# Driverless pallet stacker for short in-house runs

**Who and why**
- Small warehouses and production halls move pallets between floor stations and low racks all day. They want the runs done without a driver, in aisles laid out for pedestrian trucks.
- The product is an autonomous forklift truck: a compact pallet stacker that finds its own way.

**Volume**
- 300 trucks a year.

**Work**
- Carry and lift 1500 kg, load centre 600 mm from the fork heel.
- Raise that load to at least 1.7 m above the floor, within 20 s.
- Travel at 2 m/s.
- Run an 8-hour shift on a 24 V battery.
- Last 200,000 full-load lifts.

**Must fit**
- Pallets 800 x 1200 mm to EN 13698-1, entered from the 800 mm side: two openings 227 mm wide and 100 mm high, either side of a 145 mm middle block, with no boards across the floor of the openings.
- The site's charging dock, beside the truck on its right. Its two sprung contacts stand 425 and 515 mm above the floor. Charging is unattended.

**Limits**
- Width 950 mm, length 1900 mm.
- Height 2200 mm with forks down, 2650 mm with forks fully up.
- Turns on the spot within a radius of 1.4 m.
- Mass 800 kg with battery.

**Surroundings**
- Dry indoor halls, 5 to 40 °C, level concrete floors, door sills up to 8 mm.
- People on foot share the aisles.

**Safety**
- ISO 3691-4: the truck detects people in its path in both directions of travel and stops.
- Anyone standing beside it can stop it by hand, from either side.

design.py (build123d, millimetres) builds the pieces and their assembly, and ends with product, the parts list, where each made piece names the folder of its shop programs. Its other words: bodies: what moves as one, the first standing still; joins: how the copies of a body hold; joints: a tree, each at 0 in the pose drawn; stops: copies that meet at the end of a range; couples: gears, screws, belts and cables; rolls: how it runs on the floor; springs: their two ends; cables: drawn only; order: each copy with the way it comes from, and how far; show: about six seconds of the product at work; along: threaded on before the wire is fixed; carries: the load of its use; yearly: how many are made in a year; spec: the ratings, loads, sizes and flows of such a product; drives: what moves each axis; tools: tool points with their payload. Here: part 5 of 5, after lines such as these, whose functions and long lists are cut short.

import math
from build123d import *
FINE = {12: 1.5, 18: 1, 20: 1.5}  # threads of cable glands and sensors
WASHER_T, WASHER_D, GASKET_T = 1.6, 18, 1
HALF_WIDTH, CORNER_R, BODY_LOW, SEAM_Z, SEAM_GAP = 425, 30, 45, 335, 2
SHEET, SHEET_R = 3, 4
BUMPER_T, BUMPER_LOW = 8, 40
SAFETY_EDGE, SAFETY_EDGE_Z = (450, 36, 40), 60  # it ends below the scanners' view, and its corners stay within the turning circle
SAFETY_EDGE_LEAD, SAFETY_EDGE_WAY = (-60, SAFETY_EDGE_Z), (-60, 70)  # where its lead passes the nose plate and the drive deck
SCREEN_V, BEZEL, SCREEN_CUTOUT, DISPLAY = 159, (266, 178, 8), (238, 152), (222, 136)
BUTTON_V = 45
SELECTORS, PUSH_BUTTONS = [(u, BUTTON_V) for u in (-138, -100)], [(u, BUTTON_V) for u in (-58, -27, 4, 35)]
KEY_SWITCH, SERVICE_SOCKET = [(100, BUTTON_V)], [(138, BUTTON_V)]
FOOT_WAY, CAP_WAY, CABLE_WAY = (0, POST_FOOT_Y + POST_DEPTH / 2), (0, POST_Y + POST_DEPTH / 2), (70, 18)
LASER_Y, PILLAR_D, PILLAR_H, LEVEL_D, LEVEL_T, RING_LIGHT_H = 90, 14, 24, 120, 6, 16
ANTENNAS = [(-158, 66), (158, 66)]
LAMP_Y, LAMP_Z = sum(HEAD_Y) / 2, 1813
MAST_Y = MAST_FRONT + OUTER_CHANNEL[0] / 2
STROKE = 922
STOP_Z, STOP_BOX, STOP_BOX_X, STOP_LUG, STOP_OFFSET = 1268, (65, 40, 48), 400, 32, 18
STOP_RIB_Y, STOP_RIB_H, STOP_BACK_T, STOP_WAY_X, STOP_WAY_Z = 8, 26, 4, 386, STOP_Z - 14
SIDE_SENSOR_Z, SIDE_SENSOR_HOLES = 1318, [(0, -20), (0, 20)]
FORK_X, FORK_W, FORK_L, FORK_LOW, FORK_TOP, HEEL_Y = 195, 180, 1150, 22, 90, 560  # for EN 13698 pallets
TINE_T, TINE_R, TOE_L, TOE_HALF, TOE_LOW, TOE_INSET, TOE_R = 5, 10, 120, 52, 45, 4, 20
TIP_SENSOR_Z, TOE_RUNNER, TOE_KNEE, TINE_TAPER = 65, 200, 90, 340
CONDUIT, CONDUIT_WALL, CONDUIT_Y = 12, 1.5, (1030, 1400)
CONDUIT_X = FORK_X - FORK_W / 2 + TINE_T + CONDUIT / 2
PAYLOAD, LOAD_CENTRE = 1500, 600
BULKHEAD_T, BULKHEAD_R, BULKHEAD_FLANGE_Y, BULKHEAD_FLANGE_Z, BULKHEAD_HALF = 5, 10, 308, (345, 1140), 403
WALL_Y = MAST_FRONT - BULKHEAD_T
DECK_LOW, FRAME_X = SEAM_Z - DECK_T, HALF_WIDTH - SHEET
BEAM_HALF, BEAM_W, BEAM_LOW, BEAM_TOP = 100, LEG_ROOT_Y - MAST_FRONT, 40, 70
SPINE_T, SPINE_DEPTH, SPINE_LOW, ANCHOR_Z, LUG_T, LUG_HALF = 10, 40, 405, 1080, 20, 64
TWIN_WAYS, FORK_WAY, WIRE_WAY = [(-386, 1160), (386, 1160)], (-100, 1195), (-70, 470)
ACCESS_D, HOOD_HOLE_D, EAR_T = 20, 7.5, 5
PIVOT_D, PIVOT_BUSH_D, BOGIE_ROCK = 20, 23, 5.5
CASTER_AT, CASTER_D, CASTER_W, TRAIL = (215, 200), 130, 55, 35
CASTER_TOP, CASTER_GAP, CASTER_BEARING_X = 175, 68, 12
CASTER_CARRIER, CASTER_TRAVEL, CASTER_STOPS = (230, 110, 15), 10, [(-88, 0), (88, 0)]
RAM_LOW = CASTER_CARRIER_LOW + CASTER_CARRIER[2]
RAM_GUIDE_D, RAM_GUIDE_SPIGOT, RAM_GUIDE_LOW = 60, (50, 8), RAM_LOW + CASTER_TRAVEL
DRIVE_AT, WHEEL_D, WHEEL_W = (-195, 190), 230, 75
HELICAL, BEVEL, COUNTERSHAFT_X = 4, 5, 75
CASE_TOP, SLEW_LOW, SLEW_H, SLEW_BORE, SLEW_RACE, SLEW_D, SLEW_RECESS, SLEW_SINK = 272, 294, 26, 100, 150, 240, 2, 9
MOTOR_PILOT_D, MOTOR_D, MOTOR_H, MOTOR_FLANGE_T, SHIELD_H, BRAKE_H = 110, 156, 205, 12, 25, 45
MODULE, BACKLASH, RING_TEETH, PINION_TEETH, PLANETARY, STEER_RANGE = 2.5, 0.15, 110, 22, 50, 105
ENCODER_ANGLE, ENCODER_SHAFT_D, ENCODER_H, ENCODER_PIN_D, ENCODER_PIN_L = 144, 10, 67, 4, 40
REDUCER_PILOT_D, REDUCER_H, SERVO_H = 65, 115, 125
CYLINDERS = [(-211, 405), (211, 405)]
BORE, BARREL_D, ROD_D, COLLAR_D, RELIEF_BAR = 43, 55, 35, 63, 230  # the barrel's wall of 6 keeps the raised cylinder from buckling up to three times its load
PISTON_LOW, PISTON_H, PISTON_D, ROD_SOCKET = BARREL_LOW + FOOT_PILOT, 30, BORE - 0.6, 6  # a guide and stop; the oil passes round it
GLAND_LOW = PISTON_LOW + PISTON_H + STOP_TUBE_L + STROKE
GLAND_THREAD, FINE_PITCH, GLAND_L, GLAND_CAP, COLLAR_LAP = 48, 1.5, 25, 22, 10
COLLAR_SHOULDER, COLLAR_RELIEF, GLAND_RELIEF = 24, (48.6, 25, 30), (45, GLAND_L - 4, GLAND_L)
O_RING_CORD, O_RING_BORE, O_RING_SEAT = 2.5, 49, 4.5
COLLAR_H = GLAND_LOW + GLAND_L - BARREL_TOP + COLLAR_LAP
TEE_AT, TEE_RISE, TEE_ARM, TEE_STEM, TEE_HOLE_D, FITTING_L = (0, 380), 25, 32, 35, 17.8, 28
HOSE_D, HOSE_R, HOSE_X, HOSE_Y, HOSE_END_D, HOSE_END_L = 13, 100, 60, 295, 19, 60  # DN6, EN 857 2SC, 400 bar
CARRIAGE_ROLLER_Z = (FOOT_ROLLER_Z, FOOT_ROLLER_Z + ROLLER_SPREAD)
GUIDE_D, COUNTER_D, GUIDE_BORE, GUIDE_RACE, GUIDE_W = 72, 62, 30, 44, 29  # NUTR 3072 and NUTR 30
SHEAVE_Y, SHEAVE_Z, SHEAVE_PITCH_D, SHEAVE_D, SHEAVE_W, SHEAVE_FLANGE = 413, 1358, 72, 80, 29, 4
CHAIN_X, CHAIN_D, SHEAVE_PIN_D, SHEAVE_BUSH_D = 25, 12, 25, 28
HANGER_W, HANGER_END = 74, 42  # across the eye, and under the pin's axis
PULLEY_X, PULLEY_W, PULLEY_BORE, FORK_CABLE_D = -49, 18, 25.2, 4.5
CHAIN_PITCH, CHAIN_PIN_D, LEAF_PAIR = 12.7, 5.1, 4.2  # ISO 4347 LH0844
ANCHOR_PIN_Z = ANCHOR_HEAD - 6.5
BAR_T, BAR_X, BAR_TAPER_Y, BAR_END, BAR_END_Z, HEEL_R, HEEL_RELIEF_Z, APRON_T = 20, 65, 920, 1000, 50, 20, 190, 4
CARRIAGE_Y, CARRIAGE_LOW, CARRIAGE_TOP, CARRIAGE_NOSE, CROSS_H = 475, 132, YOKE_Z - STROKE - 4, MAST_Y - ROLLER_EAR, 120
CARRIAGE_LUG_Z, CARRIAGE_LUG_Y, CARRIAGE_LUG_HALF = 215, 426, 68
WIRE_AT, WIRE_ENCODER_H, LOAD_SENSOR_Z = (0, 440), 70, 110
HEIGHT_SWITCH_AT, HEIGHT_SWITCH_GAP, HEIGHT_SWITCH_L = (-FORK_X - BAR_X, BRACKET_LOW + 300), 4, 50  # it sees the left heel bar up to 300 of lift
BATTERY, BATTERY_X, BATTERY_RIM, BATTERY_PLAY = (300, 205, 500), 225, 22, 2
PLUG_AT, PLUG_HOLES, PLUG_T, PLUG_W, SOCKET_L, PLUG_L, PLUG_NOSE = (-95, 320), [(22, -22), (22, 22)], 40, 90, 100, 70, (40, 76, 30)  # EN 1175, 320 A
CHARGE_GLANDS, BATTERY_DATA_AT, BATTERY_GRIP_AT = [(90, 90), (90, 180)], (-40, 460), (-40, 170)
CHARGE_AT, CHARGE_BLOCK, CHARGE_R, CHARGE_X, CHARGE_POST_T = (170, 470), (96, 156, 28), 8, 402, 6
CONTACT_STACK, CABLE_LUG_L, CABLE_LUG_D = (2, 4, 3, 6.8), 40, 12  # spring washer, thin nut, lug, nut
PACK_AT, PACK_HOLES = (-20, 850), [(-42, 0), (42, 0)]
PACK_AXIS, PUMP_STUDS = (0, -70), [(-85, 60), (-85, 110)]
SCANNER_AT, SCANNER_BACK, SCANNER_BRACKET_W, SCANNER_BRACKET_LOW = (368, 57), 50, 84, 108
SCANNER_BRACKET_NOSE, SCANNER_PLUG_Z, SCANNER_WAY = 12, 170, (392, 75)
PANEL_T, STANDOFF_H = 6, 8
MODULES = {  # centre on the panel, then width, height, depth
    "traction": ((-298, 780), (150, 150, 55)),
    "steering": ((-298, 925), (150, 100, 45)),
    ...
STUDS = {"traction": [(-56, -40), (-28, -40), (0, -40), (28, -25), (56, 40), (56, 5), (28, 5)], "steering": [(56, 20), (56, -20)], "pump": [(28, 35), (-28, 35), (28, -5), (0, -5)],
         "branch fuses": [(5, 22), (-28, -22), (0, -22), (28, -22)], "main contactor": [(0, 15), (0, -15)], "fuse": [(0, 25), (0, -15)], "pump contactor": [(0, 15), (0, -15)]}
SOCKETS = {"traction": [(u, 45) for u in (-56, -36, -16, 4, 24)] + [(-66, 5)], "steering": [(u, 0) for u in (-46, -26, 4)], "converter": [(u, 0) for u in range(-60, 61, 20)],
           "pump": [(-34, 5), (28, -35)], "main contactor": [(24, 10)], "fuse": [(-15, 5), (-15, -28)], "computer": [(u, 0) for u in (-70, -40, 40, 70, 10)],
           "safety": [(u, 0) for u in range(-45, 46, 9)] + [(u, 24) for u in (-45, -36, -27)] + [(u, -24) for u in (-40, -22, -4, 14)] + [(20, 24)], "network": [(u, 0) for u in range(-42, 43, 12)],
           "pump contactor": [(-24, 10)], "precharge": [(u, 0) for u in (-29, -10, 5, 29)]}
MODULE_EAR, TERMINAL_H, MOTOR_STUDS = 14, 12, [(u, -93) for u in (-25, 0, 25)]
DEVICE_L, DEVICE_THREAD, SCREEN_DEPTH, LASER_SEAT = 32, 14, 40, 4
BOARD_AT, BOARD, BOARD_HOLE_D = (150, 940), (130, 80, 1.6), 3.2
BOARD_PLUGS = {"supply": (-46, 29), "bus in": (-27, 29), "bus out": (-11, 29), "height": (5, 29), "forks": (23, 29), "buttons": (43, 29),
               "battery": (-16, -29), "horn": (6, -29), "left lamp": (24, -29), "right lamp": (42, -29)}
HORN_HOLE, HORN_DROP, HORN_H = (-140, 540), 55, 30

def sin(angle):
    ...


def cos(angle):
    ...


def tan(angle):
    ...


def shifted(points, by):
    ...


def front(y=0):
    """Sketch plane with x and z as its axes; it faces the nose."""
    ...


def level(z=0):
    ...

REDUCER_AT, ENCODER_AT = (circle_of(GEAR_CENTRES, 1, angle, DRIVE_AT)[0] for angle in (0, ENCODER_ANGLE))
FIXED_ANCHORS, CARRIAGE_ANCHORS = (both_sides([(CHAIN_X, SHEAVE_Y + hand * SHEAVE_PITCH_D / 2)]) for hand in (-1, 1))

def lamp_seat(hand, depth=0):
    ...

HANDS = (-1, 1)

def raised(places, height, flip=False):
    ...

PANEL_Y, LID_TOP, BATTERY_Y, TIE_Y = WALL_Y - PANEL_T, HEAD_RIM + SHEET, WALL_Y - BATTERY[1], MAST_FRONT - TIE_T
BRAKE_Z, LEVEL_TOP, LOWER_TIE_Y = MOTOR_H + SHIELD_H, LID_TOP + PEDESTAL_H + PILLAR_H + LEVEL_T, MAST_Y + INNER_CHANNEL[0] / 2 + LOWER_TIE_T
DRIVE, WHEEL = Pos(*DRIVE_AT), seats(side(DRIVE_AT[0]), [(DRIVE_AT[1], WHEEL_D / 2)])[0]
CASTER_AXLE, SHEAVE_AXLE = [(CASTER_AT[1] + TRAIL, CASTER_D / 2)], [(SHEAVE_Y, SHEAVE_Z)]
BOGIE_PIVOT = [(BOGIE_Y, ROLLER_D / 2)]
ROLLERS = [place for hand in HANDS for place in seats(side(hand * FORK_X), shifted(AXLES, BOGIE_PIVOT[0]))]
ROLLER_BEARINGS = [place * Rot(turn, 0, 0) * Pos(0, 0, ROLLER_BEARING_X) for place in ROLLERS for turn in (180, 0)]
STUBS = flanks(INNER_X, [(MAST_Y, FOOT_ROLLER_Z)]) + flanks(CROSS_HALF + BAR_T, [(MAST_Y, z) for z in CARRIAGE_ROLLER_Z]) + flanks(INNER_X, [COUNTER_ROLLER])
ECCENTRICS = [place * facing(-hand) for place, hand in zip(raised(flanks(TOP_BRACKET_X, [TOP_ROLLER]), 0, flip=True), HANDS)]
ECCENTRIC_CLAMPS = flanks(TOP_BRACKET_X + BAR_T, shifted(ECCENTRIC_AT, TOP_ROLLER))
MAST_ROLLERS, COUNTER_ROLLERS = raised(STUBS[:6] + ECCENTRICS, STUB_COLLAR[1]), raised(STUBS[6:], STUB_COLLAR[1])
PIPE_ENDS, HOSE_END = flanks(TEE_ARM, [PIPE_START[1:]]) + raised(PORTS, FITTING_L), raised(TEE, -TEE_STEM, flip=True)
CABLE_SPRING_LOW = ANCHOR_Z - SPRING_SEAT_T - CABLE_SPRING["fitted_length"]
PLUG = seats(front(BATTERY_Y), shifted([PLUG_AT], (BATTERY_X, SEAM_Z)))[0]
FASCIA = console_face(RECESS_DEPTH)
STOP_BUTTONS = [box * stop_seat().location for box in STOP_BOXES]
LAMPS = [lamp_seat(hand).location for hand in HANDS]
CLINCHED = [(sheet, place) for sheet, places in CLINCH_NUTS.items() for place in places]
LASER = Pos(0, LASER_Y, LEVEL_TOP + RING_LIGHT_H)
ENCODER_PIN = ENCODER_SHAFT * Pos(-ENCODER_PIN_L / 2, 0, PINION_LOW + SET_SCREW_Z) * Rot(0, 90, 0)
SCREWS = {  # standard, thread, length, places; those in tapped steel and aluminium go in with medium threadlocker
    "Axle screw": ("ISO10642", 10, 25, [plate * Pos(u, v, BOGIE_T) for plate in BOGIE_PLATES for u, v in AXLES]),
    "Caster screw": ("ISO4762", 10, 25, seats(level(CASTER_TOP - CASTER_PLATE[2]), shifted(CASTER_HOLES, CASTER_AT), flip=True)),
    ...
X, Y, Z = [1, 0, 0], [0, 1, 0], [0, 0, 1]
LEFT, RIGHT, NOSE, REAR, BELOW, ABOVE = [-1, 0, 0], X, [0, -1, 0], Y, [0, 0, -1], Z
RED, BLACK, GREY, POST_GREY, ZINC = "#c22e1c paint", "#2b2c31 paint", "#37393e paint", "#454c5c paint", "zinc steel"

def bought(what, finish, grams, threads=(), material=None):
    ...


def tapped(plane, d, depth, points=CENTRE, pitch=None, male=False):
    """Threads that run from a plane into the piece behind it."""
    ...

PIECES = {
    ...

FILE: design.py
    "Ball stud": bought("ball stud M4, head 8", ZINC, 4, tapped(level(), 4, 8, male=True)),
    "Stud grommet": bought("rubber socket for a ball stud, hole 12, letting go at 30 N", "black rubber", 1, material="rubber EPDM"),
}
PIECES["Contact screw"].update(finish="brass", material="brass C360")  # it carries the charging current to a lug between its two nuts
PIECES["Cylinder collar"]["threads"] = tapped(level(COLLAR_H - O_RING_SEAT), GLAND_THREAD, GLAND_L - O_RING_SEAT, pitch=FINE_PITCH)
PIECES["Cylinder gland"]["threads"] = tapped(level(), GLAND_THREAD, -GLAND_RELIEF[1], pitch=FINE_PITCH, male=True)
PIECES["Bulkhead"]["threads"] = tapped(front(WALL_Y), 18, BULKHEAD_T, [HEIGHT_SWITCH_AT], FINE[18])
PIECES["Fork apron"]["threads"] = tapped(front(-APRON_T), 18, APRON_T, [(0, LOAD_SENSOR_Z)], FINE[18])


# ---------------------------------------------------------------- bodies, joins and joints


def copies(name, *numbers):
    """Copies by their numbers; without numbers, all screws of that name."""
    return [f"{name}-{n}" for n in numbers or range(1, len(SCREWS[name][3]) + 1)]


def one(*names):
    return [f"{name}-1" for name in names]


def two(*names):
    return [f"{name}-{n}" for name in names for n in (1, 2)]


def joined(how, first, others):
    return [[first, other, how] for other in others]


def pairs(how, first, second, count=2):
    return [[f"{first}-{n}", f"{second}-{n}", how] for n in range(1, count + 1)]


def roller_on(n):
    """Inner and outer ring of the roller on the n-th stub."""
    return [f"Mast roller {ring} ring-{n}" if n <= 6 else f"Counter roller {ring} ring-{n - 6}" for ring in ("inner", "outer")]


def guides(*numbers):
    return [copy for n in numbers for copy in (f"Roller stub-{n}", roller_on(n)[0], f"Thrust pad-{n}", f"Pad screw-{n}")]


def hinge(name, on, point, axis, **more):
    return {"name": name, "type": "hinge", "on": on, "moves": name, "at": list(point), "axis": axis, **more}


BOGIES = {1: "left bogie", 2: "right bogie"}
INNER_CHANNELS = one("Left inner channel", "Right inner channel")
BODIES = {
    "frame": one("Base beam"),
    "steering": one("Gearbox case", "Ring gear", "Slewing bearing inner ring") + copies("Ring gear screw"),
    "drive wheel": one("Gearbox output", "Drive wheel") + copies("Wheel bolt"),
    "countershaft": one("Gearbox countershaft"),
    "traction rotor": one("Traction motor rotor", "Gearbox input", "Brake disc", "Speed encoder hub") + copies("Bearing inner ring", 11, 12),
    "steering pinion": one("Steering reducer output", "Steering pinion", "Pinion key", "Pinion set screw", "Pinion washer", "Pinion end screw"),
    "steering rotor": one("Steering motor rotor", "Steering reducer input"),
    "encoder pinion": one("Steering encoder shaft", "Encoder pinion", "Encoder pin"),
    "caster suspension": one("Caster carrier", "Caster ram", "Caster shim", "Caster plate") + copies("Caster screw"),
    "caster swivel": one("Caster fork", "Caster bolt", "Caster nut") + two("Caster sleeve", "Thread guard") + copies("Bearing inner ring", 9, 10),
    "caster wheel": one("Caster wheel") + copies("Bearing outer ring", 9, 10),
    **{body: [copy for name in ("Bogie plate", "Bogie bush", "Roller axle") for copy in copies(name, 2 * n - 1, 2 * n)]
       + [copy for name in ("Bearing inner ring", "Roller washer", "Axle screw") for copy in copies(name, *range(4 * n - 3, 4 * n + 1))] for n, body in BOGIES.items()},
    **{f"load roller {n}": copies("Load roller", n) + copies("Bearing outer ring", 2 * n - 1, 2 * n) for n in range(1, 5)},
    "inner mast": one("Yoke", "Lower tie", "Sheave hanger", "Sheave pin") + ["Spring pin-3"] + INNER_CHANNELS + guides(1, 2, 7, 8) + copies("Lower tie screw")
    + two("Piston rod", "Piston", "Piston screw", "Stop tube", "Yoke screw", "Yoke buffer", "End washer", "Sheave screw") + copies("Spherical washer", 3, 4) + copies("Conical seat", 3, 4),
    "carriage": two("Carriage plate", "Outer heel bar", "Inner heel bar", "Tine", "Fork toe", "Fork conduit") + one("Carriage lug", "Fork apron", "Wire end") + guides(3, 4, 5, 6)
    + ["Cable gland-3"] + copies("Tine strip", 1, 2, 3, 4) + copies("Conduit bush", 1, 2, 3, 4) + copies("Chain anchor", 3, 4) + copies("Chain end", 3, 4) + copies("Anchor nut", 3, 4, 7, 8)
    + two("Photoelectric sensor") + one("Pallet sensor") + copies("Sensor nut", 1, 2, 3),
    **{f"sheave {n}": copies("Chain sheave", n) + copies("Sheave bush", n) for n in (1, 2)},
    "cable pulley": one("Cable pulley"),
    **{f"mast roller {n}": copies("Mast roller outer ring", n) for n in range(1, 9)},
    **{f"counter roller {n}": copies("Counter roller outer ring", n) for n in (1, 2)},
}

JOINS = [  # MAG fillet welds
    *joined("weld", "Base beam-1", two("Load leg") + one("Bulkhead")),
    *pairs("weld", "Outer channel", "Load leg"),
    *pairs("weld", "Outer channel", "Roller bracket"),  # a double-bevel seam: dressed flush toward the inner mast, with a fillet of 12 outside and over the channel's end
    *[[f"Leg cheek-{n}", f"Load leg-{(n + 1) // 2}", "weld"] for n in range(1, 5)],
    *joined("weld", "Bulkhead-1", two("Load leg", "Outer channel", "Side plate") + one("Spine", "Anchor lug", "Mast tie", "Centre rib", "Battery deck")),
    ["Anchor lug-1", "Spine-1", "weld"],
    *joined("weld", "Mast tie-1", two("Outer channel", "Cylinder stay") + one("Post shelf")),
    *joined("weld", "Battery deck-1", one("Caster guide") + two("Stop post")), ["Caster ram-1", "Caster carrier-1", "weld"],  # each at the end of its spigot, inside the hole
    *[[f"Deck pad-{n}", wall, "weld"] for n, wall in enumerate(one("Side plate", "Side plate", "Centre rib", "Centre rib", "Nose plate", "Bulkhead"), 1)],  # from below, screwed to one flat jig plate
    *joined("weld", "Battery deck-1", ["Side plate-2"] + one("Centre rib", "Nose plate", "Contact post")),
    *joined("weld", "Nose plate-1", two("Corner guard") + one("Centre rib")),
    *pairs("weld", "Corner guard", "Side plate"),
    *joined("weld", "Yoke-1", INNER_CHANNELS + one("Sheave hanger")),  # on the webs and front flanges, clear of the tracks
    *[[f"Roller stub-{n}", seat, "weld"] for n, seat in enumerate(INNER_CHANNELS + copies("Outer heel bar", 1, 1, 2, 2) + INNER_CHANNELS, 1)],  # round the collar only
    *[join for plate in two("Carriage plate") + one("Fork apron") for join in joined("weld", plate, two("Outer heel bar", "Inner heel bar"))],
    ["Carriage lug-1", "Carriage plate-1", "weld"],
    # A tine lies on its heel bars and is slot welded to the strips on their sides. No seam touches the bars' tension edges below z 300, where the apron's begin.
    *[join for n, bar in enumerate(["Outer heel bar-1", *two("Inner heel bar"), "Outer heel bar-2"], 1) for join in joined("weld", f"Tine strip-{n}", [bar, f"Tine-{(n + 1) // 2}"])],
    *pairs("weld", "Tine", "Fork toe"), *pairs("weld", "Tine", "Fork conduit"),
    *pairs("weld", "Cylinder barrel", "Cylinder foot"), *pairs("weld", "Cylinder barrel", "Cylinder collar"),
    *[[f"Pipe sleeve-{n}", pipe, "solder"] for n, pipe in enumerate(two("Oil pipe") * 2, 1)],  # silver brazed by torch, over a lap of 8.5
    *[join for plate in two("Post side") for join in joined("weld", plate, one("Post foot", "Post front", "Post back", "Post cap"))],
    *[join for skin in one("Post front", "Post back") for join in joined("weld", skin, one("Post foot", "Post cap"))],
    *[[f"Bearing outer ring-{n + 1}", seat, "press"] for n, seat in enumerate(copies("Load roller", 1, 1, 2, 2, 3, 3, 4, 4) + one("Caster wheel", "Caster wheel", "Traction motor stator", "Motor end shield"))],
    *[[f"Bearing inner ring-{n + 1}", seat, "press"] for n, seat in enumerate(copies("Roller axle", 1, 1, 2, 2, 3, 3, 4, 4) + two("Caster sleeve") + copies("Traction motor rotor", 1, 1))],
    *pairs("press", "Bogie bush", "Bogie plate", 4), *pairs("press", "Sheave bush", "Chain sheave"),
    *[[roller_on(n)[0], f"Roller stub-{n}", "press"] for n in range(1, 9)], *pairs("press", "Thrust pad", "Roller stub", 8),
    *[[f"Mast roller inner ring-{n + 6}", f"Roller eccentric-{n}", "press"] for n in (1, 2)], ["Spring seat-1", "Anchor lug-1", "press"],
    *joined("press", "Caster guide-1", two("Caster bush")), *joined("press", "Encoder pin-1", one("Steering encoder shaft", "Encoder pinion")),
    *[[f"Conduit bush-{n + 1}", conduit, "press"] for n, conduit in enumerate(two("Fork conduit") * 2)],
    ["Spring pin-1", "Leg cheek-1", "press"], ["Spring pin-2", "Leg cheek-4", "press"], ["Spring pin-3", "Sheave hanger-1", "press"],
    *[[f"Clinch nut-{n}", sheet, "press"] for n, (sheet, _) in enumerate(CLINCHED, 1)],  # the sheet flows into the nut's knurled groove
    ["Oil tank-1", "Power pack-1", "press"],
    ["Battery plug-1", "Battery socket-1", "press"],
    ["Battery-1", "Battery deck-1", "rests"],  # it stands inside its stop, and two clamps hold it down
    *pairs("rests", "Stop tube", "Piston"),
    *joined("glue", "Centre panel-1", copies("Panel boss", 1, 2, 3, 4)), *pairs("snap", "Ball stud", "Stud grommet", 4),
]

JOINTS = [
    hinge("steering", "frame", (*DRIVE_AT, SLEW_LOW + SLEW_H / 2), Z, range=[-STEER_RANGE, STEER_RANGE]),
    hinge("drive wheel", "steering", WHEEL.position, X),
    hinge("countershaft", "steering", (DRIVE_AT[0] + COUNTERSHAFT_X, DRIVE_AT[1], WHEEL_D), Z),
    hinge("traction rotor", "frame", (*DRIVE_AT, SEAM_Z), Z),
    hinge("steering pinion", "frame", (*REDUCER_AT, SEAM_Z), Z),
    hinge("steering rotor", "frame", (*REDUCER_AT, SEAM_Z + REDUCER_H), Z),
    hinge("encoder pinion", "frame", (*ENCODER_AT, SEAM_Z), Z),
    {"name": "caster suspension", "type": "slide", "on": "frame", "moves": "caster suspension", "at": [*CASTER_AT, RAM_GUIDE_LOW], "axis": Z, "range": [0, CASTER_TRAVEL]},
    hinge("caster swivel", "caster suspension", (*CASTER_AT, CASTER_TOP - 20), Z),
    hinge("caster wheel", "caster swivel", (CASTER_AT[0], *CASTER_AXLE[0]), X),
    # The bogies swing freely and the floor holds them; the range is what a sill of 10 asks, with no stops of its own
    *[hinge(body, "frame", (hand * FORK_X, *BOGIE_PIVOT[0]), X, range=[-BOGIE_ROCK, BOGIE_ROCK], holds_by="load") for body, hand in zip(BOGIES.values(), HANDS)],
    *[hinge(f"load roller {n + 1}", BOGIES[n // 2 + 1], place.position, X) for n, place in enumerate(ROLLERS)],
    {"name": "lift", "type": "slide", "on": "frame", "moves": "inner mast", "at": [*CYLINDERS[1], GLAND_LOW], "axis": Z, "range": [0, STROKE]},
    {"name": "forks", "type": "slide", "on": "inner mast", "moves": "carriage", "at": [0, MAST_Y, CARRIAGE_ROLLER_Z[0]], "axis": Z, "range": [0, STROKE]},
    *[hinge(name, "inner mast", (x, SHEAVE_Y, SHEAVE_Z), X) for name, x in (("sheave 1", -CHAIN_X), ("sheave 2", CHAIN_X), ("cable pulley", PULLEY_X))],
    *[hinge(f"mast roller {n}", on, place.position, X) for n, (on, place) in enumerate(zip(["inner mast"] * 2 + ["carriage"] * 4 + ["frame"] * 2, raised(MAST_ROLLERS, GUIDE_W / 2)), 1)],
    *[hinge(f"counter roller {n}", "inner mast", place.position, X) for n, place in enumerate(raised(COUNTER_ROLLERS, GUIDE_W / 2), 1)],
]

COUPLES = [
    {"follows": "countershaft", "drive": "drive wheel", "ratio": BEVEL, "between": one("Gearbox countershaft", "Gearbox output"), "unit": True},
    {"follows": "traction rotor", "drive": "countershaft", "ratio": -HELICAL, "between": one("Gearbox input", "Gearbox countershaft"), "unit": True},
    {"follows": "steering pinion", "drive": "steering", "ratio": -RING_TEETH / PINION_TEETH, "between": one("Steering pinion", "Ring gear")},
    {"follows": "encoder pinion", "drive": "steering", "ratio": -RING_TEETH / PINION_TEETH, "between": one("Encoder pinion", "Ring gear")},
    {"follows": "steering rotor", "drive": "steering pinion", "ratio": PLANETARY, "between": one("Steering reducer input", "Steering reducer output"), "unit": True},
    {"follows": "forks", "drive": "lift", "ratio": 1, "cable": True},
]


# ---------------------------------------------------------------- order of assembly


def put(names, way=None, travel=60):
    return {"put": [names] if isinstance(names, str) else names, **({"from": list(way), "travel": travel} if way else {})}


def group(name, steps, way, travel):
    return [{"group": name, "steps": steps}, put(f"@{name}", way, travel)]


def axis_of(place, sign=1):
    return [round(sign * v, 6) + 0 for v in Plane(place).z_dir]


def fasten(name, *numbers, clear=40):
    """One step for each direction from which these screws go in."""
    _, _, length, places = SCREWS[name]
    ways = {}
    for n in numbers or range(1, len(places) + 1):
        ways.setdefault(tuple(axis_of(places[n - 1])), []).append(f"{name}-{n}")
    return [put(names, way, length + clear) for way, names in ways.items()]


def with_washers(name, first):
    """Screws on plastic, each after its washer."""
    return [put(f"Cover washer-{n}", axis_of(place), 20) for n, place in enumerate(SCREWS[name][3], first)] + fasten(name)


def with_nuts(sheet, way, travel):
    """A sheet goes in after its clinch nuts are pressed."""
    nuts = [put(f"Clinch nut-{n}", axis_of(place), 20) for n, (owner, place) in enumerate(CLINCHED, 1) if owner == sheet]
    return group(f"{sheet.lower()} with nuts", [put(sheet), *nuts], way, travel)


def bearing(n):
    return [f"Bearing inner ring-{n}", f"Bearing outer ring-{n}"]


def roller_steps(n):
    return [put(f"Load roller-{n}"), put(bearing(2 * n - 1), LEFT), put(f"Roller axle-{n}", RIGHT, 90), put(bearing(2 * n), RIGHT),
            put(f"Roller washer-{2 * n - 1}", LEFT), put(f"Roller washer-{2 * n}", RIGHT)]


def bogie_steps(n):
    a, b = 2 * n - 1, 2 * n
    steps = [put(f"Bogie plate-{a}"), put(f"Bogie bush-{a}", LEFT), *group(f"roller {a}", roller_steps(a), RIGHT, 30), *group(f"roller {b}", roller_steps(b), RIGHT, 30),
             put(f"Bogie plate-{b}", RIGHT), put(f"Bogie bush-{b}", RIGHT), *fasten("Axle screw", *range(4 * n - 3, 4 * n + 1))]
    return [*group(BOGIES[n], steps, ABOVE, 100), put(copies("Bogie shim", a, b), ABOVE), put(f"Bogie pin-{n}", (LEFT, RIGHT)[n - 1], 135), put(f"Spring pin-{n}", ABOVE)]


def sleeved_bearing(n, way):
    """The sleeve is pressed in while the inner ring lies on a hollow anvil; a tubular ram on the outer ring then presses both into the caster wheel."""
    return group(f"caster bearing {n}", [put(bearing(len(ROLLER_BEARINGS) + n)), put(f"Caster sleeve-{n}", way)], way, 60)


def ball_seat(n):
    return [f"Conical seat-{n}", f"Spherical washer-{n}"]


def cylinder_steps(n):
    ram = [put(f"Piston rod-{n}"), put(f"Piston-{n}", BELOW), *fasten("Piston screw", n), put(f"Stop tube-{n}", ABOVE, 1200)]
    gland = [put(f"Cylinder gland-{n}"), put(f"Rod guide ring-{n}", BELOW), put(f"Rod seal-{n}", ABOVE), put(f"Rod wiper-{n}", ABOVE), put(f"Gland O-ring-{n}", BELOW)]
    steps = [put(f"Cylinder foot-{n}"), put(f"Cylinder barrel-{n}", ABOVE), put(f"Cylinder collar-{n}", ABOVE), *group(f"ram {n}", ram, ABOVE, 1120), *group(f"gland {n}", gland, ABOVE, 140),
             put(f"Bleed nipple-{n}", REAR)]
    return [put(ball_seat(n), ABOVE), *group(f"cylinder {n}", steps, ABOVE, 1300)]


def stub_steps(*numbers):
    return [put(f"Roller stub-{n}", axis_of(STUBS[n - 1])) for n in numbers]


def top_roller_steps(n):
    """The roller goes in at its widest setting; the eccentric is then turned until the mast has 0.25 of play at its tightest place, and clamped."""
    inward = axis_of(ECCENTRICS[n - 1])
    steps = [put(f"Roller eccentric-{n}"), put([f"Mast roller {ring} ring-{n + 6}" for ring in ("inner", "outer")], inward), put(f"End washer-{n + 2}", inward), *fasten("Top roller screw", n)]
    return [*group(f"top roller {n}", steps, inward, 30), put(f"Eccentric washer-{n}", axis_of(ECCENTRIC_CLAMPS[n - 1])), *fasten("Eccentric screw", n)]


def guide_steps(*numbers):
    return [put(names, axis_of(STUBS[n - 1])) for n in numbers for names in (roller_on(n), f"Thrust pad-{n}")] + fasten("Pad screw", *numbers)


def pipe_steps(n):
    """The nuts are threaded on before the sleeves are brazed; the pipe slides in between the flat faces of its fittings with them drawn back."""
    ends = (n, n + 2)
    brazed = [put(f"Oil pipe-{n}"), *[put(f"Pipe sleeve-{k}", axis_of(PIPE_ENDS[k - 1], -1), 20) for k in ends]]
    return [*[put(f"Face O-ring-{k}", axis_of(PIPE_ENDS[k - 1]), 20) for k in ends], *group(f"pipe {n}", brazed, REAR, 80), {"put": copies("Pipe nut", *ends), "along": f"Oil pipe-{n}"}]


def anchor_steps(*numbers):
    return [step for n in numbers for step in (*group(f"anchor {n}", [put(f"Chain anchor-{n}"), put(f"Anchor nut-{n}", BELOW)], ABOVE, 60), put(f"Anchor nut-{n + 4}", BELOW, 30))]


CHASSIS_STEPS = [
    put("Base beam-1"), put(two("Load leg"), REAR), put(copies("Leg cheek", 1, 3), LEFT), put(copies("Leg cheek", 2, 4), RIGHT), put(two("Outer channel"), ABOVE),
    put(two("Roller bracket"), REAR),
    *with_nuts("Bulkhead-1", NOSE, 60), put("Spine-1", REAR), put("Anchor lug-1", REAR), put("Mast tie-1", NOSE), put(two("Cylinder stay"), REAR), put("Post shelf-1", NOSE),
    put(two("Side plate") + one("Centre rib"), NOSE), put("Battery deck-1", NOSE, 360), put(one("Caster guide") + two("Stop post"), BELOW, 300),
    put("Nose plate-1", NOSE), put(copies("Deck pad", *range(1, 7)), BELOW, 300), put(two("Corner guard"), NOSE, 180), put("Contact post-1", ABOVE),
    put("Drive deck-1", NOSE, 360), put(copies("Deck washer", *range(1, 7)), ABOVE), *fasten("Deck screw"),
]
CASTER_STEPS = [
    put(one("Caster plate", "Caster fork")),
    *group("caster wheel", [put("Caster wheel-1"), *sleeved_bearing(1, LEFT), *sleeved_bearing(2, RIGHT)], BELOW, 100),
    put(two("Thread guard"), BELOW, 130), *fasten("Caster bolt"), put("Caster nut-1", LEFT), put("Caster shim-1", ABOVE),
]
SUSPENSION_STEPS = [  # the spring rides in on the carrier, and is still free when the stop screws have taken 14
    put("Caster bush-1", BELOW, 200), put("Caster bush-2", ABOVE, 80),
    *group("caster carrier", [put("Caster carrier-1"), put("Caster ram-1", ABOVE), put("Caster spring-1", ABOVE, 130)], BELOW, 300),
    put(two("Stop washer"), BELOW, 160), *fasten("Caster stop screw", clear=150),
]
DRIVE_STEPS = [
    put(one("Gearbox case", "Gearbox input", "Gearbox countershaft", "Gearbox output")),
    put("Drive wheel-1", LEFT, 130), *fasten("Wheel bolt"),
    put("Ring gear-1", ABOVE), put(one("Slewing bearing inner ring", "Slewing bearing outer ring"), ABOVE), *fasten("Ring gear screw"),
]
MOTOR_STEPS = [  # the motor comes from its maker with rotor, bearings and end shield in place
    put("Traction motor stator-1"), *group("rotor", [put("Traction motor rotor-1"), put(bearing(11), BELOW, 90), put(bearing(12), ABOVE, 110)], ABOVE, 280),
    put("Motor end shield-1", ABOVE, 120), *fasten("End shield screw"), put(one("Brake body", "Brake disc"), ABOVE, 90), *fasten("Brake screw"),
    put(one("Speed encoder", "Speed encoder hub"), ABOVE), *fasten("Speed encoder screw"),
]
GEARMOTOR_STEPS = [
    put(one("Steering reducer case", "Steering reducer output", "Steering reducer input")), put(one("Steering motor stator", "Steering motor rotor"), ABOVE), *fasten("Servo screw", clear=140),
    put("Pinion key-1", axis_of(SCREWS["Pinion set screw"][3][0])), put("Steering pinion-1", BELOW), put("Pinion washer-1", BELOW), *fasten("Pinion end screw"), *fasten("Pinion set screw"),
]
CARRIAGE_STEPS = [
    put("Carriage plate-1"), put(two("Inner heel bar"), REAR), put("Carriage plate-2", NOSE), put("Outer heel bar-1", LEFT), put("Outer heel bar-2", RIGHT), put("Carriage lug-1", NOSE),
    put(copies("Tine strip", 1, 3), LEFT), put(copies("Tine strip", 2, 4), RIGHT),
    put("Fork apron-1", ABOVE, 420), put(two("Tine"), ABOVE, 480), put(two("Fork toe", "Fork conduit"), BELOW, 70), *stub_steps(3, 4, 5, 6), *guide_steps(3, 4, 5, 6), *anchor_steps(3, 4),
    put(two("Conduit bush"), NOSE, 15), put(copies("Conduit bush", 3, 4), REAR, 15),
    put("Wire end-1", BELOW), put("Cable gland-3", ABOVE), put(two("Photoelectric sensor") + one("Pallet sensor"), REAR), put(copies("Sensor nut", 1, 2, 3), NOSE, 40),
]
MAST_STEPS = [
    put("Yoke-1"), put(INNER_CHANNELS + one("Sheave hanger"), BELOW), *stub_steps(1, 2, 7, 8), *guide_steps(1, 2, 7, 8), put("Sheave pin-1", LEFT), put("Spring pin-3", REAR, HANGER_W),
    *[step for n, way in ((1, LEFT), (2, RIGHT)) for step in group(f"sheave {n}", [put(f"Chain sheave-{n}"), put(f"Sheave bush-{n}", way)], way, 60)],
    put("Cable pulley-1", LEFT), put("End washer-1", LEFT), put("End washer-2", RIGHT), *fasten("Sheave screw"),
    *group("carriage", CARRIAGE_STEPS, BELOW, 430), put("Lower tie-1", BELOW, 110), *fasten("Lower tie screw"),
]
PANEL_STEPS = [
    put(one("Power panel", "Control panel"), NOSE), *fasten("Panel screw"),
    put(one("Traction controller", "Steering controller", "Converter", "Pump controller", "Branch fuse holder", "Main contactor", "Pump contactor", "Precharge unit", "Fuse holder",
            "Computer", "Safety controller", "Network unit"), NOSE),
    *fasten("Unit screw"), put(copies("Standoff", 1, 2, 3, 4), NOSE), put("IO board-1", NOSE), *fasten("Board screw"),
]
ELECTRICS_STEPS = [
    put(copies("Rail spacer", 1, 2, 3), NOSE), put("Loom rail-1", NOSE), *fasten("Rail screw"),
    put("Battery-1", NOSE, 380), put("Battery stop-1", NOSE, 230), *fasten("Battery stop screw"), {"put": two("Battery clamp"), "path": [[0, -120, 0], [0, 0, 25], [0, -260, 0]]},
    *fasten("Bulkhead screw", 1, 2, clear=370), put(one("Battery socket", "Battery plug"), NOSE), *fasten("Plug screw"),
    *group("charging contacts", [put("Contact block-1"), put(two("Charging contact"), RIGHT), *fasten("Contact screw"), put(two("Contact washer"), LEFT),
                                 put(two("Thin contact nut"), LEFT), put(two("Cable lug"), LEFT), put(two("Contact nut"), LEFT)], RIGHT, 60),
    put(two("Contact block washer"), RIGHT), *fasten("Contact block screw"),
    *[step for n in (1, 2) for step in group(f"scanner {n}", [put([f"Safety scanner-{n}", f"Scanner window-{n}"]), *with_nuts(f"Scanner bracket-{n}", ABOVE, 60), *fasten("Scanner screw", 2 * n - 1, 2 * n)], NOSE, 160)],
    *fasten("Scanner bracket screw"),
    *[step for n, seat in enumerate(STOP_BUTTONS, 1) for step in group(f"stop {n}", [
        put(f"Stop box-{n}"), put(f"Stop button collar-{n}", axis_of(seat)), put(f"Emergency stop button-{n}", axis_of(seat)),
        {"put": [f"Large panel nut-{n + 4}"], "path": [axis_of(seat, -35), [0, 50, 0]]}, put(f"Stop box back-{n}", REAR), put(f"Cable gland-{n + 3}", REAR)], NOSE, 60)],
    put(copies("Stop box washer", 1, 2, 3, 4), NOSE), *fasten("Stop box screw"), put("Side sensor-1", LEFT), put("Side sensor-2", RIGHT), *fasten("Side sensor screw"),
]
HEAD_STEPS = [
    *group("post", [put("Post foot-1"), put("Post front-1", ABOVE), put("Post back-1", REAR), put("Post side-1", LEFT), put("Post side-2", RIGHT), put("Post cap-1", ABOVE)], ABOVE, 60),
    *fasten("Post screw"), put("Neck-1", ABOVE),
    *group("head", [put("Head shell-1"), *[put(name, axis_of(place, sign)) for n, place in enumerate(LAMPS, 1)
                                          for name, sign in ((f"Lamp gasket-{n}", 1), (f"Side lamp-{n}", 1), (f"Large panel nut-{n + 6}", -1))]], ABOVE, 60),
    put(two("Head spacer"), ABOVE, 90), put("Head carrier-1", ABOVE, 90), *fasten("Head screw"),
    *group("lid", [put("Head lid-1"), put(two("Antenna"), ABOVE), put(copies("Small panel nut", 5, 6), BELOW)], ABOVE, 60), *fasten("Lid screw"),
    put(one("Laser pedestal", "Lid grommet"), ABOVE), put(copies("Laser pillar", 1, 2, 3), ABOVE), put("Levelling plate-1", ABOVE), *fasten("Pillar screw"),
    put("Laser grommet-1", ABOVE), put("Ring light-1", ABOVE), put(one("Navigation laser", "Laser window", "Laser cap"), ABOVE), *fasten("Laser screw"),
]
CONSOLE_STEPS = [
    put("Console-1"), put(one("Touchscreen", "Screen glass"), FASCIA.z_dir), *fasten("Screen screw"),
    put(two("Selector switch") + one("Key switch", "Service socket") + copies("Push button", 1, 2, 3, 4), FASCIA.z_dir),
    put(copies("Large panel nut", 1, 2, 3, 4) + copies("Small panel nut", 1, 2, 3, 4), -FASCIA.z_dir, 32),
]
ORDER = [
    *CHASSIS_STEPS, *bogie_steps(1), *bogie_steps(2),
    put("Bulkhead tee-1", REAR), put(one("Tee nut", "Horn", "Height switch") + two("Twin cable gland", "Cable gland") + ["Face O-ring-5"], NOSE, 370), put(["Hose elbow-1", "Sensor nut-4"], NOSE, 370),
    *with_nuts("Console bracket-1", NOSE, 370), *fasten("Bulkhead screw", 3, 4, 5, 6, 7, clear=370),
    *SUSPENSION_STEPS, *group("caster", CASTER_STEPS, BELOW, 190),
    *[{"put": copies("Caster screw", n, n + 1), "path": [[0, 0, -40], [hand * 40, 0, 0], [0, 0, -160]]} for n, hand in zip((1, 3), HANDS)],
    *group("drive unit", DRIVE_STEPS, BELOW, 330), *fasten("Slewing ring screw"),
    *group("steering motor", GEARMOTOR_STEPS, ABOVE, 90),
    *group("steering encoder", [put(one("Steering encoder", "Steering encoder shaft")), put("Encoder pinion-1", BELOW), put("Encoder pin-1", axis_of(ENCODER_PIN))], ABOVE, 90), *fasten("Steering screw", clear=330),
    *PANEL_STEPS, *group("traction motor", MOTOR_STEPS, ABOVE, 90), *fasten("Motor screw", clear=330),
    *cylinder_steps(1), *cylinder_steps(2), put("Hose fitting-1", RIGHT), put("Hose fitting-2", LEFT), *pipe_steps(1), *pipe_steps(2),
    put(one("Power pack", "Oil tank"), NOSE), *fasten("Power pack screw"), put("Lift encoder-1", ABOVE), *fasten("Wire encoder screw"), *anchor_steps(1, 2),
    put(ball_seat(3) + ball_seat(4), ABOVE), *group("inner mast", MAST_STEPS, ABOVE, 1480), put(two("Yoke buffer"), ABOVE), put(two("Yoke screw"), ABOVE, 100),
    *top_roller_steps(1), *top_roller_steps(2),
    {"put": copies("Chain end", 1, 2, 3, 4), "in_place": "threaded"}, put("Spring seat-1", BELOW), put("Cable spring-1", BELOW), put("Cable collar-1", BELOW),
    *ELECTRICS_STEPS, *HEAD_STEPS,
    put("Skirt-1", NOSE, 420), put(two("Scanner cover"), NOSE, 180), *fasten("Skirt screw"), *group("bumper", [put("Bumper-1"), put("Safety edge-1", NOSE), *fasten("Safety edge screw")], NOSE, 60), *fasten("Bumper screw"),
    *with_nuts("Cover frame-1", ABOVE, 60), *fasten("Cover frame screw"), put(copies("Stud grommet", 1, 2, 3, 4), NOSE),
    *group("console", CONSOLE_STEPS, NOSE, 260), *with_washers("Console screw", 1),
    put("Left hood-1", LEFT, 340), put("Right hood-1", RIGHT, 340), *with_washers("Hood screw", 5),
    *group("centre panel", [put("Centre panel-1"), put(copies("Panel boss", 1, 2, 3, 4), REAR), put(copies("Ball stud", 1, 2, 3, 4), REAR)], NOSE, 260),
]


# ---------------------------------------------------------------- cables, hoses and chains

MAIN_D, POWER_D, CHARGE_D, FEED_D, LEAD_D, SIGNAL_D = 15, 11, 9.5, 7, 8, 5  # 70, 35, 25 and 10 mm2; servo lead; signal leads
LOOM_Y, LOOM_Z, LOOM_PITCH = 216, 1002, 6


def way(body, d, *corners, radius=None):
    """Points and directions along straight runs that are joined by bends, of three diameters' radius unless another is given."""
    points = [Vector(*c) for c in corners]
    ways = [(b - a).normalized() for a, b in zip(points, points[1:])]
    marks = [(points[0], ways[0])]
    for point, a, b in zip(points[1:], ways, ways[1:]):
        lead = max((radius or 3.05 * d) * tan(a.get_angle(b) / 2), 2)
        marks += [(point - a * lead, a), (point + b * lead, b)]
    return [[body, [round(v, 2) for v in point], [round(v, 3) for v in heading]] for point, heading in [*marks, (points[-1], ways[-1])]]


def cable(d, *corners, colour="black", body="frame", radius=None):
    return {"d": d, "finish": f"{colour} rubber", "through": way(body, d, *corners, radius=radius)}


def terminal(table, name, k):
    (u, v), (_, _, depth) = MODULES[name]
    return (u + table[name][k][0], PANEL_Y - depth - TERMINAL_H, v + table[name][k][1])


def stud(name, k):
    return terminal(STUDS, name, k)


def socket(name, k=0):
    return terminal(SOCKETS, name, k)


def board(name):
    u, v = shifted([BOARD_PLUGS[name]], BOARD_AT)[0]
    return (u, PANEL_Y - STANDOFF_H - BOARD[2], v)


def out(point, y):
    return (point[0], y, point[2])


def link(d, a, b, y, colour="red"):
    """A bow between two terminals of a panel."""
    return cable(d, a, out(a, y), out(b, y), b, colour=colour)


def loom(k, lead_in, end):
    """The k-th signal lead: to its place in the loom that crosses in front of the panels, and on to its socket."""
    y, z = LOOM_Y - k // 3 * LOOM_PITCH, LOOM_Z + k % 3 * LOOM_PITCH
    *first, last = lead_in if len(lead_in) > 1 else lead_in * 2
    return cable(SIGNAL_D, *first, out(last, y), (last[0], y, z), (end[0], y, z), out(end, y), end, colour="grey")


def down_the_post(x, *in_head):
    return [*in_head, (x, CAP_WAY[1], in_head[-1][2]), (x, CAP_WAY[1], 1348), (x, FOOT_WAY[1], 1313), (x, FOOT_WAY[1], 1130), (x, None, 1085)]

def from_shoulder(hand, z, x, *outside):
    return [*outside, (hand * TWIN_WAYS[1][0], outside[-1][1], z), (hand * TWIN_WAYS[1][0], 290, z), (hand * x, None, 1090)]


def from_scanner(hand, top):
    (x, y), (u, v) = SCANNER_AT, SCANNER_WAY
    return [(hand * x, y, SCANNER_PLUG_Z), (hand * x, y, 210), (hand * u, v, 280), (hand * u, v, top)]


def over_sheave(x, start, end):
    """Up from the frame, over the pin under the yoke and down to the carriage."""
    r = SHEAVE_PITCH_D / 2
    arc = [["inner mast", [x, SHEAVE_Y - r * cos(a), SHEAVE_Z + r * sin(a)], [0, sin(a), cos(a)]] for a in range(0, 181, 45)]
    return [*start, *arc, *end]


def behind_fascia(u, v, depth):
    return tuple(FASCIA.from_local_coords((u, v, -depth)))


(DX, DY), (PX, PZ), (TX, TZ) = DRIVE_AT, PACK_AT, TEE_AT
FRONT_RUN, REAR_RUN, CHAIN_START = FIXED_ANCHORS[0][1], CARRIAGE_ANCHORS[0][1], LUG_T + ANCHOR_PIN_Z + 2 * CHAIN_PITCH + CHAIN_D / 2
PLUG_X, PLUG_Y, PLUG_Z = PLUG.position + Vector(-SOCKET_L / 2 - PLUG_L, -PLUG_T / 2, 0)
PUMP_PLUS, PUMP_MINUS = ((PX - 70, WALL_Y + y, PZ + z) for y, z in PUMP_STUDS)
BATTERY_DATA = (BATTERY_X + BATTERY_DATA_AT[0], BATTERY_Y - TERMINAL_H, SEAM_Z + BATTERY_DATA_AT[1])
HEIGHT_PLUG = (HEIGHT_SWITCH_AT[0], CARRIAGE_NOSE - HEIGHT_SWITCH_GAP - HEIGHT_SWITCH_L, HEIGHT_SWITCH_AT[1])
FORK_SOCKET = socket("safety", 14)
# Behind its gland the fork cable hangs in a slack loop; from the collar on, the spring keeps it on its pulley.
FORK_LEAD_UP = [FORK_SOCKET, out(FORK_SOCKET, 240), (115, 240, FORK_SOCKET[2]), (70, 240, 1075), (FORK_WAY[0], 262, 1105), *[(FORK_WAY[0], y, FORK_WAY[1]) for y in (290, FRONT_RUN)],
                *[(x, FRONT_RUN, CABLE_SPRING_LOW - 90) for x in (FORK_WAY[0], PULLEY_X)], (PULLEY_X, FRONT_RUN, 1240)]
FORK_LEAD_DOWN = [(PULLEY_X, REAR_RUN, 280), *[(PULLEY_X, y, CARRIAGE_LOW + CROSS_H / 2) for y in (REAR_RUN, 505)], *[(0, y, LOAD_SENSOR_Z) for y in (505, HEEL_Y - DEVICE_L)]]
LUG_X = CHARGE_X - sum(CONTACT_STACK[:2]) - CABLE_LUG_D / 2 - 0.5
BUTTON_SPLICE = behind_fascia(-10, BUTTON_V + 22, 62)

SIGNALS = [
    ([socket("converter", 0)], socket("computer", 0)), ([socket("converter", 1)], socket("safety", 0)), ([socket("converter", 2)], socket("network", 0)),
    ([board("forks")], socket("safety", 15)), ([socket("computer", 2)], board("bus in")), ([socket("computer", 3)], socket("network", 1)),
    ([socket("precharge", 2)], socket("safety", 17)), ([socket("main contactor")], socket("safety", 1)),
    ([behind_fascia(60, SCREEN_V - 30, SCREEN_DEPTH), behind_fascia(60, SCREEN_V - 30, SCREEN_DEPTH + 30), (60, None, 1058)], socket("computer", 1)),
    *[(from_shoulder(hand, 1163, 392, (hand * STOP_WAY_X, TIE_Y - STOP_BACK_T - STOP_OFFSET, STOP_WAY_Z), (hand * STOP_WAY_X, 385, STOP_WAY_Z)), socket("safety", 2 + n)) for n, hand in enumerate(HANDS)],
    *[(from_shoulder(hand, 1157, 384, (hand * 386, MAST_Y, SIDE_SENSOR_Z - 28)), socket("network", 2 + n)) for n, hand in enumerate(HANDS)],
    (down_the_post(-3, (-3, LASER_Y, LASER.position.Z), (-3, LASER_Y, 1805)), socket("network", 4)),
    (down_the_post(3, (ACCESS_D / 2, LASER_Y, LASER.position.Z - 1), (3, LASER_Y, LEVEL_TOP + 6), (3, LASER_Y, 1805)), socket("safety", 8)),
    ([socket("safety", 10)], socket("traction", 4)),
    ([behind_fascia(*KEY_SWITCH[0], DEVICE_L), behind_fascia(*KEY_SWITCH[0], 70), (KEY_SWITCH[0][0], None, 965)], socket("converter", 4)),
    *[(down_the_post(hand * 12, (x, y, LID_TOP - DEVICE_L), (x, y, 1792), (hand * 12, 130, 1796)), socket("network", 5 + n)) for n, (hand, (x, y)) in enumerate(zip(HANDS, ANTENNAS))],
    *[(down_the_post(hand * 24, tuple(lamp_seat(hand, DEVICE_L - GASKET_T).origin), (hand * 24, LAMP_Y, 1818)), board(name)) for hand, name in zip(HANDS, ("left lamp", "right lamp"))],
    ([(DX, DY, SEAM_Z + BRAKE_Z + BRAKE_H + 50), (DX, DY, 690), (-205, None, 740)], socket("safety", 6)),
    ([(*ENCODER_AT, SEAM_Z + ENCODER_H), (*ENCODER_AT, 460), (-380, None, 580)], socket("safety", 7)),
    ([*from_scanner(-1, 400), (-388, None, 560)], socket("safety", 5)), ([*from_scanner(1, 830), (384, None, 900)], socket("safety", 4)),
    ([(PX - 36, WALL_Y - 158, PZ + 18), (PX - 36, WALL_Y - 158, 900), (PX - 36, None, 950)], socket("safety", 11)),
    ([(HORN_HOLE[0], WALL_Y - HORN_H, HORN_HOLE[1] - HORN_DROP), (HORN_HOLE[0], 300, HORN_HOLE[1] - HORN_DROP), (-105, 260, 520), (-105, None, 600)], board("horn")),
    ([(-20, 400, BEAM_TOP + WIRE_ENCODER_H), (-20, 400, 190), (WIRE_WAY[0], 370, 260), (WIRE_WAY[0], 370, 410), *[(WIRE_WAY[0], y, WIRE_WAY[1]) for y in (390, 300)], (-92, 270, 520), (-92, None, 590)], board("height")),
    ([HEIGHT_PLUG, out(HEIGHT_PLUG, 300), (-284, 280, 540), (-284, None, 680)], socket("safety", 12)),
    ([BATTERY_DATA, out(BATTERY_DATA, 115), (BATTERY_DATA[0], 115, 860), (BATTERY_DATA[0], None, 900)], board("battery")),
    *[([behind_fascia(u, BUTTON_V, DEVICE_L), behind_fascia(u, BUTTON_V, 70), (u, None, 965)], end)
      for u, end in ((SERVICE_SOCKET[0][0] + 3, socket("safety", 13)), (SERVICE_SOCKET[0][0] - 3, socket("computer", 4)))],
    ([BUTTON_SPLICE, (BUTTON_SPLICE[0], 120, 970), (BUTTON_SPLICE[0], None, 960)], board("buttons")),
    ([socket("pump contactor")], socket("safety", 16)), ([socket("steering", 0)], board("bus out")), ([socket("converter", 3)], board("supply")),
    ([(SAFETY_EDGE_LEAD[0], y, z) for y, z in ((SHEET - BUMPER_T, SAFETY_EDGE_Z), (32, SAFETY_EDGE_Z), (SAFETY_EDGE_WAY[1], 120), (SAFETY_EDGE_WAY[1], 850), (None, 890))], socket("safety", 18)),
]

# Rails
#   Battery, 24 V, 70 mm2: 320 A connector, 300 A fuse, 350 A main contactor, branch fuses; driving, steering and lifting at their ratings draw 280 A together.
#     Traction, 200 A fuse, 35 mm2: 123 A rated, 240 A for seconds; three phases to the motor.
#     Pump, 150 A fuse, 35 mm2: 130 A through the pump contactor and the pump controller to the pump motor.
#     Steering, 50 A fuse, 10 mm2: 20 A rated, 50 A peak; one hybrid cable to the servo motor and its encoder.
#     All returns meet at the traction controller's minus bar; the frame carries no current.
#   Logic, 24 V 8 A from the converter behind a 15 A fuse, switched on by the key: computer with touchscreen, safety controller, network unit, IO board.
#   Key feed and precharge, 24 V 4 A behind the same fuse: the key relay feeds the three controllers' logic, through the traction controller and on along their bus leads.
#     The precharge relay fills their DC links (30 mF) through 10 ohm; the main contactor closes after 1.2 s, once they report within 1 V of the battery.
#   Charging, 24 V 100 A, 25 mm2: both contacts to the battery's fused charge contactor; they are dead until the IO board closes it at the dock.
# Inputs and outputs
#   Traction controller: brake coil, motor sensor.
#   Pump controller: proportional lowering valve; pressure sensor, which ends the lift at an overload and the lowering when the chains go slack.
#   Safety controller: both scanners, the bumper's safety edge, both stop buttons, speed and steering encoders, height switch, fork sensors, both contactors' mirror contacts, the pendant's enabling and stop contacts;
#     ring light, safe torque off, both contactor coils, key and precharge relays, holding valve.
#     A stop drops the main contactor, which cuts all three drives and the lowering valve and lets the brake close, and it shuts the holding valve.
#     Its second channel is safe torque off for traction and steering, and the pump contactor for the lift. A mirror contact that stays open bars the restart.
#     It allows 0.3 m/s whenever the height switch does not see the carriage, and forks first: that is for the marked pallet stations only (ISO 3691-4), with the horn on, and a fork tip's beam stops it.
#     Nose first it allows 0.05 m/s for the first 150 mm after every halt, so that the bumper's edge can stop the truck within its travel.
#   Network unit: computer, safety controller, both antennas; navigation laser and both side sensors, which it feeds through their data leads.
#   Computer: touchscreen; supply and CAN for the service pendant.
#   IO board, on the CAN bus from the computer to the battery and the three controllers: charge contactor, horn, side lamps; lift encoder, console buttons, and the fork sensors by way of the safety controller.
# A signal lead holds all the cores of its unit, supply and return among them. Plugs, the lugs on the panels and the ties on the loom rail are left off
CABLES = [
    *[{"d": CHAIN_D, "finish": "blackened steel", "through": over_sheave(x, [["frame", [x, FRONT_RUN, ANCHOR_Z + CHAIN_START], ABOVE]],
                                                                         [["carriage", [x, REAR_RUN, CARRIAGE_LUG_Z + CHAIN_START], BELOW]])} for x, _ in FIXED_ANCHORS],
    cable(HOSE_D, (HOSE_X, HOSE_Y, PZ - HOSE_END_L), (HOSE_X, HOSE_Y, 565), (TX, HOSE_Y, 490), (TX, HOSE_Y, TZ + HOSE_END_L), radius=HOSE_R),
    cable(MAIN_D, (PLUG_X, PLUG_Y, PLUG_Z + 18), (stud("fuse", 0)[0], PLUG_Y, PLUG_Z + 18), out(stud("fuse", 0), PLUG_Y), stud("fuse", 0), colour="red"),
    cable(MAIN_D, (PLUG_X, PLUG_Y, PLUG_Z - 18), (stud("traction", 3)[0], PLUG_Y, PLUG_Z - 18), out(stud("traction", 3), PLUG_Y), stud("traction", 3)),
    link(MAIN_D, stud("fuse", 1), stud("main contactor", 0), 231),
    link(MAIN_D, stud("main contactor", 1), stud("branch fuses", 0), 231),
    link(FEED_D, stud("branch fuses", 1), stud("steering", 0), 262), link(FEED_D, stud("traction", 6), stud("steering", 1), 256, "black"),
    link(POWER_D, stud("branch fuses", 2), stud("traction", 4), 240),
    link(POWER_D, stud("branch fuses", 3), stud("pump contactor", 1), 212), link(POWER_D, stud("pump contactor", 0), stud("pump", 0), 234),
    link(POWER_D, stud("traction", 5), stud("pump", 1), 246, "black"),
    cable(SIGNAL_D, socket("fuse", 1), out(socket("fuse", 1), 240), (-260, 240, 720), out(socket("precharge", 1), 240), socket("precharge", 1), colour="red"),
    link(SIGNAL_D, socket("precharge", 3), stud("branch fuses", 0), 214), link(SIGNAL_D, socket("precharge", 0), socket("traction", 5), 262),
    cable(POWER_D, stud("pump", 2), out(stud("pump", 2), 230), (-112, 230, 760), (-112, 230, PUMP_PLUS[2]), PUMP_PLUS, colour="red"),
    cable(POWER_D, stud("pump", 3), out(stud("pump", 3), 228), (-128, 228, 780), (-128, 240, PUMP_MINUS[2]), PUMP_MINUS),
    *[cable(POWER_D, stud("traction", k), out(stud("traction", k), DY + v), (DX + u, DY + v, 600), (DX + u, DY + v, SEAM_Z + 190 + TERMINAL_H), colour="orange") for k, (u, v) in enumerate(MOTOR_STUDS)],
    link(SIGNAL_D, socket("traction", 3), socket("pump", 0), 226, "grey"),
    cable(SIGNAL_D, socket("pump", 1), out(socket("pump", 1), 215), (-98, 195, 700), (-98, 195, 905), (PX + 4, WALL_Y - 148, 905), (PX + 4, WALL_Y - 148, PZ + 18), colour="grey"),
    link(SIGNAL_D, socket("traction", 1), socket("steering", 1), 255, "grey"),
    link(SIGNAL_D, socket("safety", 9), socket("network", 7), 235, "grey"),
    link(SIGNAL_D, socket("fuse"), socket("converter", 6), 265),
    link(SIGNAL_D, stud("traction", 3), socket("converter", 5), 232, "black"),
    cable(SIGNAL_D, socket("traction", 2), out(socket("traction", 2), 242), (-312, 235, 700), (-320, DY, 552), (DX - MOTOR_D / 2, DY, 552), colour="grey"),
    cable(LEAD_D, socket("steering", 2), out(socket("steering", 2), 105), (REDUCER_AT[0], 105, 740), (*REDUCER_AT, 680), (*REDUCER_AT, SEAM_Z + REDUCER_H + SERVO_H + TERMINAL_H), colour="orange"),
    cable(SIGNAL_D, socket("traction", 0), out(socket("traction", 0), 235), (-340, 230, 780), (-340, DY, 595), (DX - 63, DY, 595), colour="grey"),
    *[cable(CHARGE_D, (LUG_X, CHARGE_AT[0] - CABLE_LUG_L, SEAM_Z + z), (LUG_X, 95, SEAM_Z + z), (BATTERY_X + x, 95, SEAM_Z + z), (BATTERY_X + x, BATTERY_Y - TERMINAL_H, SEAM_Z + z), colour=colour)
      for (x, z), colour in zip(CHARGE_GLANDS, ("black", "red"))],
    *[loom(k, *signal) for k, signal in enumerate(SIGNALS)],
    *[cable(2.5, behind_fascia(u, v, DEVICE_L), behind_fascia(u, v, 50), BUTTON_SPLICE, colour="grey") for u, v in SELECTORS + PUSH_BUTTONS],
    {"d": FORK_CABLE_D, "finish": "black rubber",
     "through": over_sheave(PULLEY_X, way("frame", FORK_CABLE_D, *FORK_LEAD_UP), way("carriage", FORK_CABLE_D, *FORK_LEAD_DOWN))},
    *[cable(4, (0, HEEL_Y - DEVICE_L, LOAD_SENSOR_Z), (0, 505, LOAD_SENSOR_Z), (hand * CONDUIT_X, 505, TIP_SENSOR_Z), (hand * CONDUIT_X, CONDUIT_Y[1] + 10, TIP_SENSOR_Z), (hand * FORK_X, 1600, TIP_SENSOR_Z),
            (hand * FORK_X, HEEL_Y + FORK_L - TOE_INSET - DEVICE_L, TIP_SENSOR_Z), body="carriage") for hand in HANDS],
    {"d": 1, "finish": "steel", "through": [["frame", [*WIRE_AT, BEAM_TOP + WIRE_ENCODER_H], ABOVE], ["carriage", [*WIRE_AT, CARRIAGE_LUG_Z - 14], ABOVE]]},
]


def lift_to(height):
    """The lift with all that it rolls; the lower roller of each pair runs on the front flange, the upper on the rear; the mast rolls the top pair."""
    sheave, roller, counter = (round(math.degrees(2 * height / d)) for d in (SHEAVE_PITCH_D, GUIDE_D, COUNTER_D))
    return {"lift": height, **dict.fromkeys(("sheave 1", "sheave 2", "cable pulley"), sheave), **dict.fromkeys(("counter roller 1", "counter roller 2"), counter),
            **{f"mast roller {n}": roller if n in (1, 2, 3, 5) else -roller for n in range(1, 9)}}


product = {
    "name": "Autonomous forklift truck (compact pallet stacker)",
    "yearly": 300,
    "pieces": PIECES,
    "bodies": BODIES,
    "joins": JOINS,
    "joints": JOINTS,
    "couples": COUPLES,
    "stops": [{"joint": "lift", "at": 0, "between": ["Piston-2", "Cylinder foot-2"]}, {"joint": "lift", "at": STROKE, "between": ["Stop tube-2", "Cylinder gland-2"]},
              {"joint": "caster suspension", "at": 0, "between": one("Caster carrier", "Stop washer")}, {"joint": "caster suspension", "at": CASTER_TRAVEL, "between": one("Caster carrier", "Caster guide")}],
    "springs": [{"copy": "Caster spring-1", "from": ["caster suspension", [*CASTER_AT, RAM_LOW]], "to": ["frame", [*CASTER_AT, DECK_LOW]]}],
    "drives": [
        {"joint": "drive wheel", "by": one("Traction motor stator", "Traction motor rotor"), "rated": 180, "peak": 300, "speed": 997, "brake": True, "with": "steering"},
        {"joint": "steering", "by": one("Steering motor stator", "Steering motor rotor"), "rated": 240, "peak": 570, "speed": 70},
        {"joint": "lift", "by": ["Cylinder barrel-2", "Piston rod-2"], "rated": 37500, "peak": 44000, "speed": 50, "brake": True},
    ],
    "tools": [{"on": f"Tine-{n}", "at": [hand * FORK_X, HEEL_Y + LOAD_CENTRE, FORK_TOP], "payload_kg": PAYLOAD / 2} for n, hand in enumerate(HANDS, 1)],
    "carries": [{"on": two("Tine"), "newtons": round(9.81 * PAYLOAD)}],
    "rolls": {"along": Y, "wheels": [["drive wheel", "Drive wheel-1"], ["caster wheel", "Caster wheel-1"], *[[f"load roller {n}", f"Load roller-{n}"] for n in range(1, 5)]]},
    "cables": CABLES,
    "order": ORDER,
    "show": [{"move": {"roll": 600}, "seconds": 1.2}, {"move": lift_to(STROKE), "seconds": 1.8}, {"move": lift_to(100), "seconds": 1.2},
             {"move": {"roll": 0}, "seconds": 1}, {"move": {"steering": 90, "caster swivel": 75}, "seconds": 0.7}, {"move": {"steering": 0, "caster swivel": 0, **lift_to(0)}, "seconds": 0.7}],
    "spec": {"size": [2 * HALF_WIDTH, HEEL_Y + FORK_L + BUMPER_T - SHEET + SAFETY_EDGE[2], 2000], "grams": 640000, "volts": 24, "watts": 600, "run_hours": 8,
             "flows": [{"of": "oil", "bar": RELIEF_BAR, "in": [TX, HOSE_Y, TZ + HOSE_END_L - 2], "out": [*place, PISTON_LOW - 2], "bore": 5} for place in CYLINDERS],
             "loads": [{"in": "Cylinder barrel-2", "bar": RELIEF_BAR}]},
}
